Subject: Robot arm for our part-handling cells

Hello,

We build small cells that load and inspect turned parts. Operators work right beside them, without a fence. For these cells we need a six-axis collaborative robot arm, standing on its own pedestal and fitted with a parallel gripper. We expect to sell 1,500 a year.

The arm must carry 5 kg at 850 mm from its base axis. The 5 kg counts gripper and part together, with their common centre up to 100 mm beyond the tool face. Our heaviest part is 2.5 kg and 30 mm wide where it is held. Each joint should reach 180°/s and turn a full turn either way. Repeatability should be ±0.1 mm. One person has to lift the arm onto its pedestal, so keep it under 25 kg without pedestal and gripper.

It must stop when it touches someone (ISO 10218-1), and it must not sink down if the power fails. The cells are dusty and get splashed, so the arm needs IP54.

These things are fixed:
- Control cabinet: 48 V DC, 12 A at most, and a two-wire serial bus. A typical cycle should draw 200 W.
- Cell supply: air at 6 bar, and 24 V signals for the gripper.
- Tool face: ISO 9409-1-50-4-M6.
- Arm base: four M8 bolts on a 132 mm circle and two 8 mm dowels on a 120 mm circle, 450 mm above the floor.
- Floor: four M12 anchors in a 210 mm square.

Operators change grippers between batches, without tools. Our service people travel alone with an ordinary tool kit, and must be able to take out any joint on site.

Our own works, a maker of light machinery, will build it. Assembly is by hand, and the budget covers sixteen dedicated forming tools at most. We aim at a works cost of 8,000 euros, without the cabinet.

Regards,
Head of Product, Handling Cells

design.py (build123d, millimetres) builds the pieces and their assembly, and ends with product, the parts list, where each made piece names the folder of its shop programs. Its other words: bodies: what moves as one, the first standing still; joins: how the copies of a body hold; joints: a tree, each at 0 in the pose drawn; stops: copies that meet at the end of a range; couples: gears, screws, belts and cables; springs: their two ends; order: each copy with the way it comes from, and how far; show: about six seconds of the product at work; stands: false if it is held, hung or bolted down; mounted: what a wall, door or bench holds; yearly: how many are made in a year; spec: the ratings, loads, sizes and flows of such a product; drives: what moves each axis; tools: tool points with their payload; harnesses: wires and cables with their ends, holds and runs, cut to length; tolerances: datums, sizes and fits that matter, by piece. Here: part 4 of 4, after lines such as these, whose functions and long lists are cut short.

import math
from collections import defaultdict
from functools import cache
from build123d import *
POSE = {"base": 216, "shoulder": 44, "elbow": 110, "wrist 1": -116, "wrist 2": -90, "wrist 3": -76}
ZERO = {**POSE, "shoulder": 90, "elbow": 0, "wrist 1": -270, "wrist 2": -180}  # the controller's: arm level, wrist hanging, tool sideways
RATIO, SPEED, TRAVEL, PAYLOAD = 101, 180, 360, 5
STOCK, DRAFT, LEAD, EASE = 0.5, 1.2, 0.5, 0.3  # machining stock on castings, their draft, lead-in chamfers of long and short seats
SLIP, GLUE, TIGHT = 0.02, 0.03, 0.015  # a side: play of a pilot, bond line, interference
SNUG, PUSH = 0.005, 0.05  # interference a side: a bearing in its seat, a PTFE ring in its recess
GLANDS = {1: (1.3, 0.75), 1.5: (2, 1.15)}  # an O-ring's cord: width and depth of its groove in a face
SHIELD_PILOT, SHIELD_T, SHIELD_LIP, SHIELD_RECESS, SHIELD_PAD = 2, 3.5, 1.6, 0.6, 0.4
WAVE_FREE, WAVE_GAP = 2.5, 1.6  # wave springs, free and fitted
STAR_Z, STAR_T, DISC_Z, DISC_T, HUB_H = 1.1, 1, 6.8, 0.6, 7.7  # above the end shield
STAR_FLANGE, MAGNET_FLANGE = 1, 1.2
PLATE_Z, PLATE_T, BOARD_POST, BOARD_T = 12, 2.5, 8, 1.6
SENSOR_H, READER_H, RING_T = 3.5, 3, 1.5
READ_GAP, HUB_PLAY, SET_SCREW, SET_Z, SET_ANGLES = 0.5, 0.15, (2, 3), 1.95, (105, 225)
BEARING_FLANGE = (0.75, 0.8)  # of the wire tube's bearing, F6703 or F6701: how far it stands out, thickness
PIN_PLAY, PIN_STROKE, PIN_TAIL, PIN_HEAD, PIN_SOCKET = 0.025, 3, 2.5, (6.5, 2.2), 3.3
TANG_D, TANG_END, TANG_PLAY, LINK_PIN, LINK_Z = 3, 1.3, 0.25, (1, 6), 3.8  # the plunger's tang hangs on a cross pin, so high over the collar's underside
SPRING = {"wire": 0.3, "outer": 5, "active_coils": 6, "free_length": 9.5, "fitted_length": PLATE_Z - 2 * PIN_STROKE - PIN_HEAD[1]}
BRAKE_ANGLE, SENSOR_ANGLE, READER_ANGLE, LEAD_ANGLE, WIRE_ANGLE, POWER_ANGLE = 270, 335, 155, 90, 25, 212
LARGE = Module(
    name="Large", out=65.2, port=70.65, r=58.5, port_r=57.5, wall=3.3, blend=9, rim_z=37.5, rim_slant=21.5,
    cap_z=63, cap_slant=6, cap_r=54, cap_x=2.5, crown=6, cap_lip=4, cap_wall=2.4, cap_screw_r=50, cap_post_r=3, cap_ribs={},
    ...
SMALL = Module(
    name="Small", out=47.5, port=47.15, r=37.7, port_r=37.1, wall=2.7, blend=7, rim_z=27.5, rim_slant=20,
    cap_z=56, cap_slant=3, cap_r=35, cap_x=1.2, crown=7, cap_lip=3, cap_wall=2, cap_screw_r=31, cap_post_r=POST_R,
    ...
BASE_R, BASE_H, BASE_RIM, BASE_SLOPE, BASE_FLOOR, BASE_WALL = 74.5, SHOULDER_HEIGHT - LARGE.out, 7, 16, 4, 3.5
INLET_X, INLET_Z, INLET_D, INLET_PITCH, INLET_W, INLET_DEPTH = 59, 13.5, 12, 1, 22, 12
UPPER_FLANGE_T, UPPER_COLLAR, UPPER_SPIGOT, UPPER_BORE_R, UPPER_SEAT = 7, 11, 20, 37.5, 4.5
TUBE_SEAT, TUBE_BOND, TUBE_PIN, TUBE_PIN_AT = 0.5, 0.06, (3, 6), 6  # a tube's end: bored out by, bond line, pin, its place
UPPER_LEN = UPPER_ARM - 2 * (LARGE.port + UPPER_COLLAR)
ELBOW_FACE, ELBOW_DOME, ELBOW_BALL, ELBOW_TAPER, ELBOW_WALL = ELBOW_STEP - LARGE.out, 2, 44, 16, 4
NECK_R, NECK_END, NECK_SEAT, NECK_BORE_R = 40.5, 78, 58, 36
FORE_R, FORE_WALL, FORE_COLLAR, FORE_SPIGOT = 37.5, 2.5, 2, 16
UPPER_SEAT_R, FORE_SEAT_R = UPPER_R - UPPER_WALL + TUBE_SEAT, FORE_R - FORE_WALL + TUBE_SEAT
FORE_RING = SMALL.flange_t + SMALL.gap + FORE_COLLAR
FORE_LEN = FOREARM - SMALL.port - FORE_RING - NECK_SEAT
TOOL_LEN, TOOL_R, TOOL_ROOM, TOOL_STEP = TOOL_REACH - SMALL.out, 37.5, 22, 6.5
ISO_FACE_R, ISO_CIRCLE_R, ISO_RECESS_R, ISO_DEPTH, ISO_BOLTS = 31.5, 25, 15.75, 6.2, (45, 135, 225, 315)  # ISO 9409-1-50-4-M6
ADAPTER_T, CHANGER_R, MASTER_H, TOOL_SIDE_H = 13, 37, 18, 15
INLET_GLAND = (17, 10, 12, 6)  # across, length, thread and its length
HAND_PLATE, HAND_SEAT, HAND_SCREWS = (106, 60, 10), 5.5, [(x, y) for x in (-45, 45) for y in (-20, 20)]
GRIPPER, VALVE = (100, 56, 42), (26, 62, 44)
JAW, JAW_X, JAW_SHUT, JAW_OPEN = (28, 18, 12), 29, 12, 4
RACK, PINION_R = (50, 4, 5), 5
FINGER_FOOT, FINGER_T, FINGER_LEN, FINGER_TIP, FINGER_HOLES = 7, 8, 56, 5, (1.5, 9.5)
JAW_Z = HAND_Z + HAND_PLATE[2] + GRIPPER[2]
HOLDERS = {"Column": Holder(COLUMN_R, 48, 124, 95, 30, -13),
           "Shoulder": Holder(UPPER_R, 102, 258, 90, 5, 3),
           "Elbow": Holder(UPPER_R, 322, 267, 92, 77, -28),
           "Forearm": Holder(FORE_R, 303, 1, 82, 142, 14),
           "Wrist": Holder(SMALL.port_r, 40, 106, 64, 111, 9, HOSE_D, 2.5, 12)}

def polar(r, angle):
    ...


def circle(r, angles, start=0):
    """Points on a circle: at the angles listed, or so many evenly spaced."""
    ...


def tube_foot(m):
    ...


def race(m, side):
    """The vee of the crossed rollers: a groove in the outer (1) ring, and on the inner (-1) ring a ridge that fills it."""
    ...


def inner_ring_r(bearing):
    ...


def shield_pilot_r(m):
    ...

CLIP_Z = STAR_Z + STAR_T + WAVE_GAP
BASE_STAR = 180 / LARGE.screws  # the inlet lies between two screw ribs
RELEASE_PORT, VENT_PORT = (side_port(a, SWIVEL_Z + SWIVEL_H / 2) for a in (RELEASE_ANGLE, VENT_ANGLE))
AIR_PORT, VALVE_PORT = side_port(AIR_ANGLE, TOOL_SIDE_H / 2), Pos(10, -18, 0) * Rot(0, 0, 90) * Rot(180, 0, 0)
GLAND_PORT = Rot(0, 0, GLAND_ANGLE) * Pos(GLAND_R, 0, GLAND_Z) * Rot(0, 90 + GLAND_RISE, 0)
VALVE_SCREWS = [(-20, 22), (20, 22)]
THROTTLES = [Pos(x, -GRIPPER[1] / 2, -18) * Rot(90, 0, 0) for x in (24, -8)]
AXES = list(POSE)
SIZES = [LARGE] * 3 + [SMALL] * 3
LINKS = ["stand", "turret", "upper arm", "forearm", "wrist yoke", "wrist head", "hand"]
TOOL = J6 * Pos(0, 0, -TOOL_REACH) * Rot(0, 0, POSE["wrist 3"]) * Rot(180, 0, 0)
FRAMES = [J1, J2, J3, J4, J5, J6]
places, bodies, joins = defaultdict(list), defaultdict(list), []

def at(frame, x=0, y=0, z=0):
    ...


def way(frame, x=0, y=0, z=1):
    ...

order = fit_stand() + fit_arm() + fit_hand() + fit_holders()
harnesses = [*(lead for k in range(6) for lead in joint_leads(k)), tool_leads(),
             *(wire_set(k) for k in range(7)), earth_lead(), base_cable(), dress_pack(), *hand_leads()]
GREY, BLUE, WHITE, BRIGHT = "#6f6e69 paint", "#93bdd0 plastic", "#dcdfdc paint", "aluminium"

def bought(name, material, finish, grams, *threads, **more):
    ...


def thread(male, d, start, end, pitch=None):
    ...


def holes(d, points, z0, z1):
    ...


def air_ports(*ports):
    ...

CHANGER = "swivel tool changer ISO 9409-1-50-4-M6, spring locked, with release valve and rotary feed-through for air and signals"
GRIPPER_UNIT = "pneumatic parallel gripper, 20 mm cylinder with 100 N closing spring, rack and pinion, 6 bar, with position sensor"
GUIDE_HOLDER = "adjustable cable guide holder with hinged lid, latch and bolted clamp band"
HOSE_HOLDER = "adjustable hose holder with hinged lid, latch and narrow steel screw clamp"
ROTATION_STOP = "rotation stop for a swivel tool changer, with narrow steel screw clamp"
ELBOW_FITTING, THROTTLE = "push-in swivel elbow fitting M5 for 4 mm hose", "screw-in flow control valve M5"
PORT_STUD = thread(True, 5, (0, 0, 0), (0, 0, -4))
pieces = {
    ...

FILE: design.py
    "Base socket": bought("M12 power panel socket, 5 pins, 63 V 16 A", "brass", "chrome", 20,
                          thread(True, INLET_D, (0, 0, 0), (0, 0, -7), INLET_PITCH), thread(True, INLET_D, (0, 0, 3), (0, 0, 12), INLET_PITCH)),
    "Base plug": bought("angled M12 power plug with cable gland, 5 pins, 63 V 16 A", "PA6", "#a5a49c plastic", 35, thread(False, INLET_D, (0, 0, 0), (0, 0, 9.5), INLET_PITCH)),
    "Changer master": bought(CHANGER, "aluminium", "#7d7358 paint", 170),
    "Changer ring": bought(CHANGER, "aluminium", "#7d7358 paint", 100, *air_ports(RELEASE_PORT, VENT_PORT),
                           thread(False, INLET_GLAND[2], at(GLAND_PORT), at(GLAND_PORT, z=-INLET_GLAND[3] - LEAD), 1.5)),
    "Changer vent": bought(THROTTLE, "brass", "chrome", 6, PORT_STUD),
    "Elbow fitting": bought(ELBOW_FITTING, "brass", "chrome", 6, PORT_STUD),
    "Hose gland": bought("conduit gland M12 x 1.5 for size 12", "PA6", "#c4c6c4 plastic", 4,
                         thread(True, INLET_GLAND[2], (0, 0, 0), (0, 0, -INLET_GLAND[3]), 1.5)),
    "Rotation stop": bought(ROTATION_STOP, "aluminium", BRIGHT, 50),
    "Stop strap": bought(ROTATION_STOP, "stainless steel 304", "stainless steel", 6, flexible=True),
    "Changer tool side": bought(CHANGER, "aluminium", "#7d7358 paint", 140, *holes(5, circle(ISO_CIRCLE_R, ISO_BOLTS), TOOL_SIDE_H, TOOL_SIDE_H - 13),
                                *air_ports(AIR_PORT)),
    "Gripper body": bought(GRIPPER_UNIT, "aluminium", "black paint", 520, *holes(5, HAND_SCREWS, -GRIPPER[2], 13 - GRIPPER[2]),
                           *(thread(False, 4, (GRIPPER[0] / 2, y, z - GRIPPER[2]), (GRIPPER[0] / 2 - 8, y, z - GRIPPER[2])) for y, z in VALVE_SCREWS),
                           *(thread(False, 5, at(port), at(port, z=-5)) for port in THROTTLES)),
    "Throttle": bought(THROTTLE, "brass", "chrome", 6, PORT_STUD),
    "Gripper jaw": bought(GRIPPER_UNIT, "steel", "steel", 45, *holes(4, [(x, 0) for x in FINGER_HOLES], 1, -7)),
    "Gripper pinion": bought(GRIPPER_UNIT, "steel", "steel", 4),
    "Valve box": bought("5/2 valve box 24 V 1 W with spring return, closing the gripper at rest, with silencer, sealed by O-rings onto the gripper's two ports", "aluminium", "#77797b paint", 110,
                        *air_ports(VALVE_PORT)),
    **{f"{name} strap": bought(GUIDE_HOLDER, "stainless steel 304", "stainless steel", 35, flexible=True) for name in HOLDERS if name != "Wrist"},
    **{f"{name} holder": bought(GUIDE_HOLDER, "PA6", "black plastic", 28) for name in HOLDERS if name != "Wrist"},
    "Guide lid": bought(GUIDE_HOLDER, "PA6", "black plastic", 15),
    "Wrist strap": bought(HOSE_HOLDER, "stainless steel 304", "stainless steel", 6, flexible=True),
    "Wrist holder": bought(HOSE_HOLDER, "PA6", "grey plastic", 4),
    "Hose lid": bought(HOSE_HOLDER, "PA6", "grey plastic", 2),
    **{name: {"bought": size, "finish": "steel" if "ISO2338" in size else "zinc steel"} for name, size in {
        "Base dowel": "ISO2338 8x16", "Base bolt": "ISO4762 M8x20", "Upper flange screw": "ISO4762 M4x12", "Forearm pin": "ISO2338 3x6",
        "Grease plug": "ISO4026 M3x4", "Plate screw": "ISO7380 M3x8", "Board screw": "ISO4762 M2.5x6", "Tool board screw": "ISO4762 M2.5x12",
        "Tool dowel": "ISO2338 6x24", "Tool screw": "ISO4762 M6x30", "Hand screw": "ISO4762 M5x16", "Earth screw": "ISO4762 M4x8",
        "Hub set screw": "ISO4026 M2x3", "Plate dowel": "ISO2338 3x20", "Upper pin": "ISO2338 3x6", "Upper dowel": "ISO2338 3x8",
        "Socket screw": "ISO4762 M2x6", "Finger screw": "ISO4762 M4x12", "Valve screw": "ISO4762 M4x20"}.items()},
}

# Each axis has +-360 about the controller's zero, counted from the pose as drawn. The limits that the controller sets within
# that, such as the elbow's +-145, aren't in these ranges.
joints, couples, drives, stops, springs = [], [], [], [], []
for k, (axis, m, frame) in enumerate(zip(AXES, SIZES, FRAMES)):
    case, n, pin = LINKS[k + (k < 2)], k % 3 + 1, polar(m.pin_r, BRAKE_ANGLE)
    joints += [
        {"name": axis, "type": "hinge", "on": LINKS[k], "moves": LINKS[k + 1], "at": at(frame, z=race(m, 1)[1][1]), "axis": way(frame),
         "range": [ZERO[axis] - POSE[axis] + side * TRAVEL for side in (-1, 1)]},
        {"name": f"{axis} rotor", "type": "hinge", "on": case, "moves": f"{axis} rotor", "at": at(frame), "axis": way(frame)},
        {"name": f"{axis} clutch", "type": "hinge", "on": f"{axis} rotor", "moves": f"{axis} brake disc", "at": at(frame, z=m.deck + STAR_Z),
         "axis": way(frame), "holds_by": [f"{m.name} brake wave washer-{n}", f"{m.name} brake disc-{n}"]},
        {"name": f"{axis} brake", "type": "slide", "on": case, "moves": f"{axis} brake pin", "at": at(frame, *pin, m.deck), "axis": way(frame), "range": [-PIN_STROKE, 0]}]
    couples.append({"follows": f"{axis} rotor", "drive": axis, "ratio": -RATIO if k < 2 else RATIO, "unit": True,
                    "between": [f"{m.name} wave generator-{n}", f"{m.name} circular spline-{n}"]})
    drives.append({"joint": axis, "by": [f"{m.name} stator-{n}", f"{m.name} magnet ring-{n}"], "rated": m.rated, "peak": m.peak, "speed": SPEED, "brake": True})
    stops += [{"joint": f"{axis} brake", "at": -PIN_STROKE, "between": [f"{m.name} brake pin-{n}", f"{m.name} end shield-{n}"]},
              {"joint": f"{axis} brake", "at": 0, "between": [f"Solenoid plunger-{k + 1}", f"Brake solenoid-{k + 1}"]}]
    springs.append({"copy": f"Brake spring-{k + 1}", "from": [case, at(frame, *pin, m.plate_z)],
                    "to": [f"{axis} brake pin", at(frame, *pin, m.plate_z - SPRING["fitted_length"])]})
# The gripper's piston and closing spring, which are left undrawn, drive the first jaw; the pinion shares their force with the second
for name, body, side in (("grip", "front jaw", -1), ("rear grip", "rear jaw", 1)):
    joints.append({"name": name, "type": "slide", "on": "hand", "moves": body, "at": at(TOOL, -side * JAW_X, 0, JAW_Z - 5),
                   "axis": way(TOOL, side, 0, 0), "range": [-JAW_OPEN, JAW_SHUT]})
joints.append({"name": "pinion", "type": "hinge", "on": "hand", "moves": "pinion", "at": at(TOOL, z=JAW_Z - 20), "axis": way(TOOL)})
couples += [{"follows": "pinion", "drive": "grip", "ratio": math.degrees(1 / PINION_R), "between": ["Gripper pinion-1", "Gripper jaw-1"], "unit": True},
            {"follows": "rear grip", "drive": "pinion", "ratio": math.radians(PINION_R), "between": ["Gripper jaw-2", "Gripper pinion-1"], "unit": True}]
drives.append({"joint": "grip", "by": ["Gripper body-1", "Gripper jaw-1"], "rated": 250, "peak": 290, "speed": 100})
stops += [{"joint": "grip", "at": end, "between": ["Gripper jaw-1", "Gripper body-1"]} for end in (-JAW_OPEN, JAW_SHUT)]


def fits(*features, datums=(), faces=()):
    """Round faces by a point on the skin, each with its ISO 286 band and, if it has them, its position zone and roughness.

    faces: points on the plane faces that are held to LEVEL from the first datum.
    """
    rounds = [{"at": list(point), **{key: value for key, value in zip(("size", "position", "ra"), rest) if value}} for point, *rest in features]
    return {"general": "ISO 2768-mK", **({"datums": [list(point) for point in datums]} if datums else {}),
            "features": rounds + [{"at": list(point), "place": LEVEL} for point in faces]}


def gland_floor(ring, z, inward):
    return 0, (ring[0] + ring[1]) / 2, z + inward * GLANDS[ring[1]][1]


def housing_fits(m):
    """The motor's seats run true to the gear's."""
    gear_seat = (0, m.gear_r + SLIP / 2, m.shoulder - 5)
    return fits((gear_seat, "H7"), ((0, m.bearing[1] / 2 - SNUG, m.front_z + 2), "JS6", 0.02), ((0, m.seal[1] / 2, m.seal_z + 2), "H8"),
                ((0, m.stator_r + GLUE, m.stack_z + 5), "H7", 0.02), ((m.port - 1, 0, -m.pilot_r), "H7"), ((0, m.band_r, m.mouth + 2), "H8"),
                datums=[(*polar(m.gear_screw_r, 180 / m.gear_screws), m.shoulder), gear_seat],
                faces=[(0, m.r - 0.8, m.mouth), gland_floor(m.gear_ring, m.shoulder, 1), (0, m.web_r + 0.6, m.front_z),
                       (*polar(m.post_r + 2, m.post_angles[1]), m.sleeve_top)])


def module_fits(m):
    """At the worst of these bands and of the bought parts', the brake hub clears the end shield, and the disc the lifted pin, by 0.2."""
    nose, land, tube = inner_ring_r(m.bearing) - LEAD, m.port_r - 1, m.tube_r
    return {
        "rotor hub": fits(((0, 0, m.stack_z + m.stack / 2), "H6"), ((0, m.magnet_r - GLUE, m.stack_z + 5), "h7", 0.02),
                          datums=[(0, nose, m.hub_z), (0, m.shaft_r + SLIP, m.stack_z)], faces=[(0, nose, m.rear_z)]),
        "brake hub": fits(((0, 0, HUB_H / 2), "H6"), ((0, m.shaft_r + 1.5 - SLIP / 2, DISC_Z + DISC_T / 2), "h6", 0.02), ((0, m.hub_r, STAR_Z + 1), "h9"),
                          datums=[(0, nose, -SHIELD_LIP - WAVE_GAP), (0, m.step_r - TIGHT, HUB_H / 2)],
                          faces=[(0, m.hub_r + 1, STAR_Z - STAR_FLANGE), (0, m.hub_r + 1, STAR_Z), (0, m.hub_r - 0.25, CLIP_Z + m.clip[1]),
                                 (0, m.hub_r - LEAD, DISC_Z)]),
        "end shield": fits(((0, 0, m.rear_z + m.bearing[2] / 2), "H7"), ((-shield_pilot_r(m), 0, m.sleeve_top - 1), "h6"),
                           *(((0, -m.pin_r - d / 2, m.deck + z), "H7") for d, z in ((m.pin_d, -2), (m.collar_d, 2))),
                           datums=[(*polar(m.shield_r - 2, BRAKE_ANGLE), m.sleeve_top)],
                           faces=[(-m.star_r, 0, m.deck), (0, m.hub_r + 2, m.deck - SHIELD_RECESS), (0, m.bearing[1] / 2 - 1, m.deck - SHIELD_LIP)]),
        "brake pin": fits(((0, m.pin_d / 2 - PIN_PLAY, -2), "h7"), ((0, m.collar_d / 2 - PIN_PLAY, 1.5), "h7"),
                          ((PIN_HEAD[0] / 2 - 0.8, LINK_PIN[0] / 2, LINK_Z), "H12", 0.1), datums=[(0, m.collar_d / 2 - 1, 0)]),
        "inner plate": fits(((0, m.tube_bearing[1] / 2 - SNUG, 0.7), "JS6"), datums=[(0, m.ring_r, PLATE_T)],
                            faces=[(0, m.tube_bearing[1] / 2 + 0.6, PLATE_T - BEARING_FLANGE[1])]),
        "wire tube": fits(((0, tube, m.plate_z - tube_foot(m)), "h6", None, 0.4)),
        "encoder hub": fits(((tube + SLIP / 2, 0, SET_Z), "H6"), ((tube + 1.5 - SLIP / 2, 0, READER_H + READ_GAP + 1), "h6", 0.02),
                            datums=[(tube + 2.5, 0, READER_H + READ_GAP), (tube + SLIP / 2, 0, SET_Z)]),
        "sliding ring": fits(((0, m.band_r + PUSH, 2), "js9")),
        "output flange": fits(((m.pilot_r - SLIP, 0, -m.out - 1), "h7"), ((m.spline_r + SLIP, 0, m.gear_z + 1), "H7"), ((tube + SLIP, 0, m.gear_z - 2), "H7", 0.02),
                              datums=[(0, tube + 3, m.gear_z), (m.spline_r + SLIP, 0, m.gear_z + 1)],
                              faces=[(0, land, m.bright - m.out), gland_floor(m.flange_ring, m.gear_z, -1)])}


LEVEL, PILOT = 0.05, polar(LARGE.pilot_r, BASE_STAR)
tolerances = {
    "Tool flange": fits(((0, ISO_RECESS_R, -3), "H7"), ((0, ISO_FACE_R, -3), "h8"), ((ISO_CIRCLE_R, 3, -3), "H7"),  # ISO 9409-1-50-4-M6
                        ((0, SMALL.pilot_r, 1 - TOOL_LEN), "H7")),
    "Tool adapter": fits(((0, ISO_RECESS_R - SLIP, -2), "h7"), ((0, ISO_RECESS_R, ADAPTER_T - 2), "H7")),
    "Base housing": housing_fits(LARGE), "Arm housing": housing_fits(LARGE), "Wrist housing": housing_fits(SMALL),
    "Base plate": fits(((*PILOT, BASE_H - 1), "H7")),
    "Elbow piece": fits(((*PILOT, ELBOW_FACE - 1), "H7"), ((NECK_SEAT + 10, FORE_R + TUBE_BOND, 0), "H8")),
    "Upper tube": fits(*(((0, UPPER_SEAT_R, z), "H8") for z in (10, UPPER_LEN - 10))),
    "Upper flange": fits(((0, LARGE.pilot_r - SLIP, -1), "h7"), ((0, UPPER_SEAT_R - TUBE_BOND, UPPER_COLLAR + 10), "h8")),
    "Forearm tube": fits(((0, FORE_SEAT_R, FORE_LEN - 10), "H8"), ((0, FORE_R, 10), "h8")),
    "Forearm ring": fits(((SMALL.pilot_r - SLIP, 0, -1), "h7"), ((0, FORE_SEAT_R - TUBE_BOND, FORE_RING + 10), "h8")),
    **{f"{m.name} {piece}": bands for m in (LARGE, SMALL) for piece, bands in module_fits(m).items()},
    "together": [["Upper tube", "Upper flange"], ["Forearm tube", "Forearm ring"], ["Forearm tube", "Elbow piece"]]}


def reach(base, shoulder, elbow, roll=0, **more):
    """A pose with the tool pointing down."""
    return {"base": base, "shoulder": shoulder, "elbow": elbow, "wrist 1": shoulder + elbow, "wrist 2": 0, "wrist 3": roll, **more}


product = {
    "name": "Six-axis collaborative robot arm, 5 kg, on a pedestal with a parallel gripper",
    "yearly": 1500,
    "pieces": pieces, "bodies": dict(bodies), "joins": joins, "joints": joints, "couples": couples, "drives": drives,
    "stops": stops, "springs": springs, "order": order, "harnesses": harnesses, "tolerances": tolerances,
    "tools": [{"on": "Tool flange-1", "at": at(TOOL), "payload_kg": PAYLOAD}],  # the hand counts toward it; centre within 100 mm of the flange
    "stands": False, "mounted": ["Pedestal foot-1"],  # on four M12 anchors of the cell's floor
    "show": [{"move": reach(0, 3, 2), "seconds": 0.6},  # pick a part from the tray
             {"move": {"grip": JAW_SHUT}, "seconds": 0.3},
             {"move": reach(0, -22, -8), "seconds": 0.8},
             {"move": reach(70, -40, -35, 120, **{"wrist 2": -80}), "seconds": 1.8},  # hold it up and turn it for inspection
             {"move": reach(-100, 15, -66, -90), "seconds": 2.8},
             {"move": reach(-100, 30, -69, -90), "seconds": 0.8},  # set it into the far tray
             {"move": {"grip": -JAW_OPEN}, "seconds": 0.3},
             {"move": reach(-100, 10, -55, -90), "seconds": 0.8},
             {"move": reach(0, 0, 0, grip=0), "seconds": 1.8}],
    # 18.4 kg of arm; pedestal (15.2 kg), hand (1.5 kg) and the cable guide's holders (0.3 kg) are estimates
    "spec": {"grams": 35400, "volts": 48, "watts": 200, "ip": 54, "mates": [["Tool flange-1", "PCD 50"], ["Base plate-1", "PCD 132"]]},
}
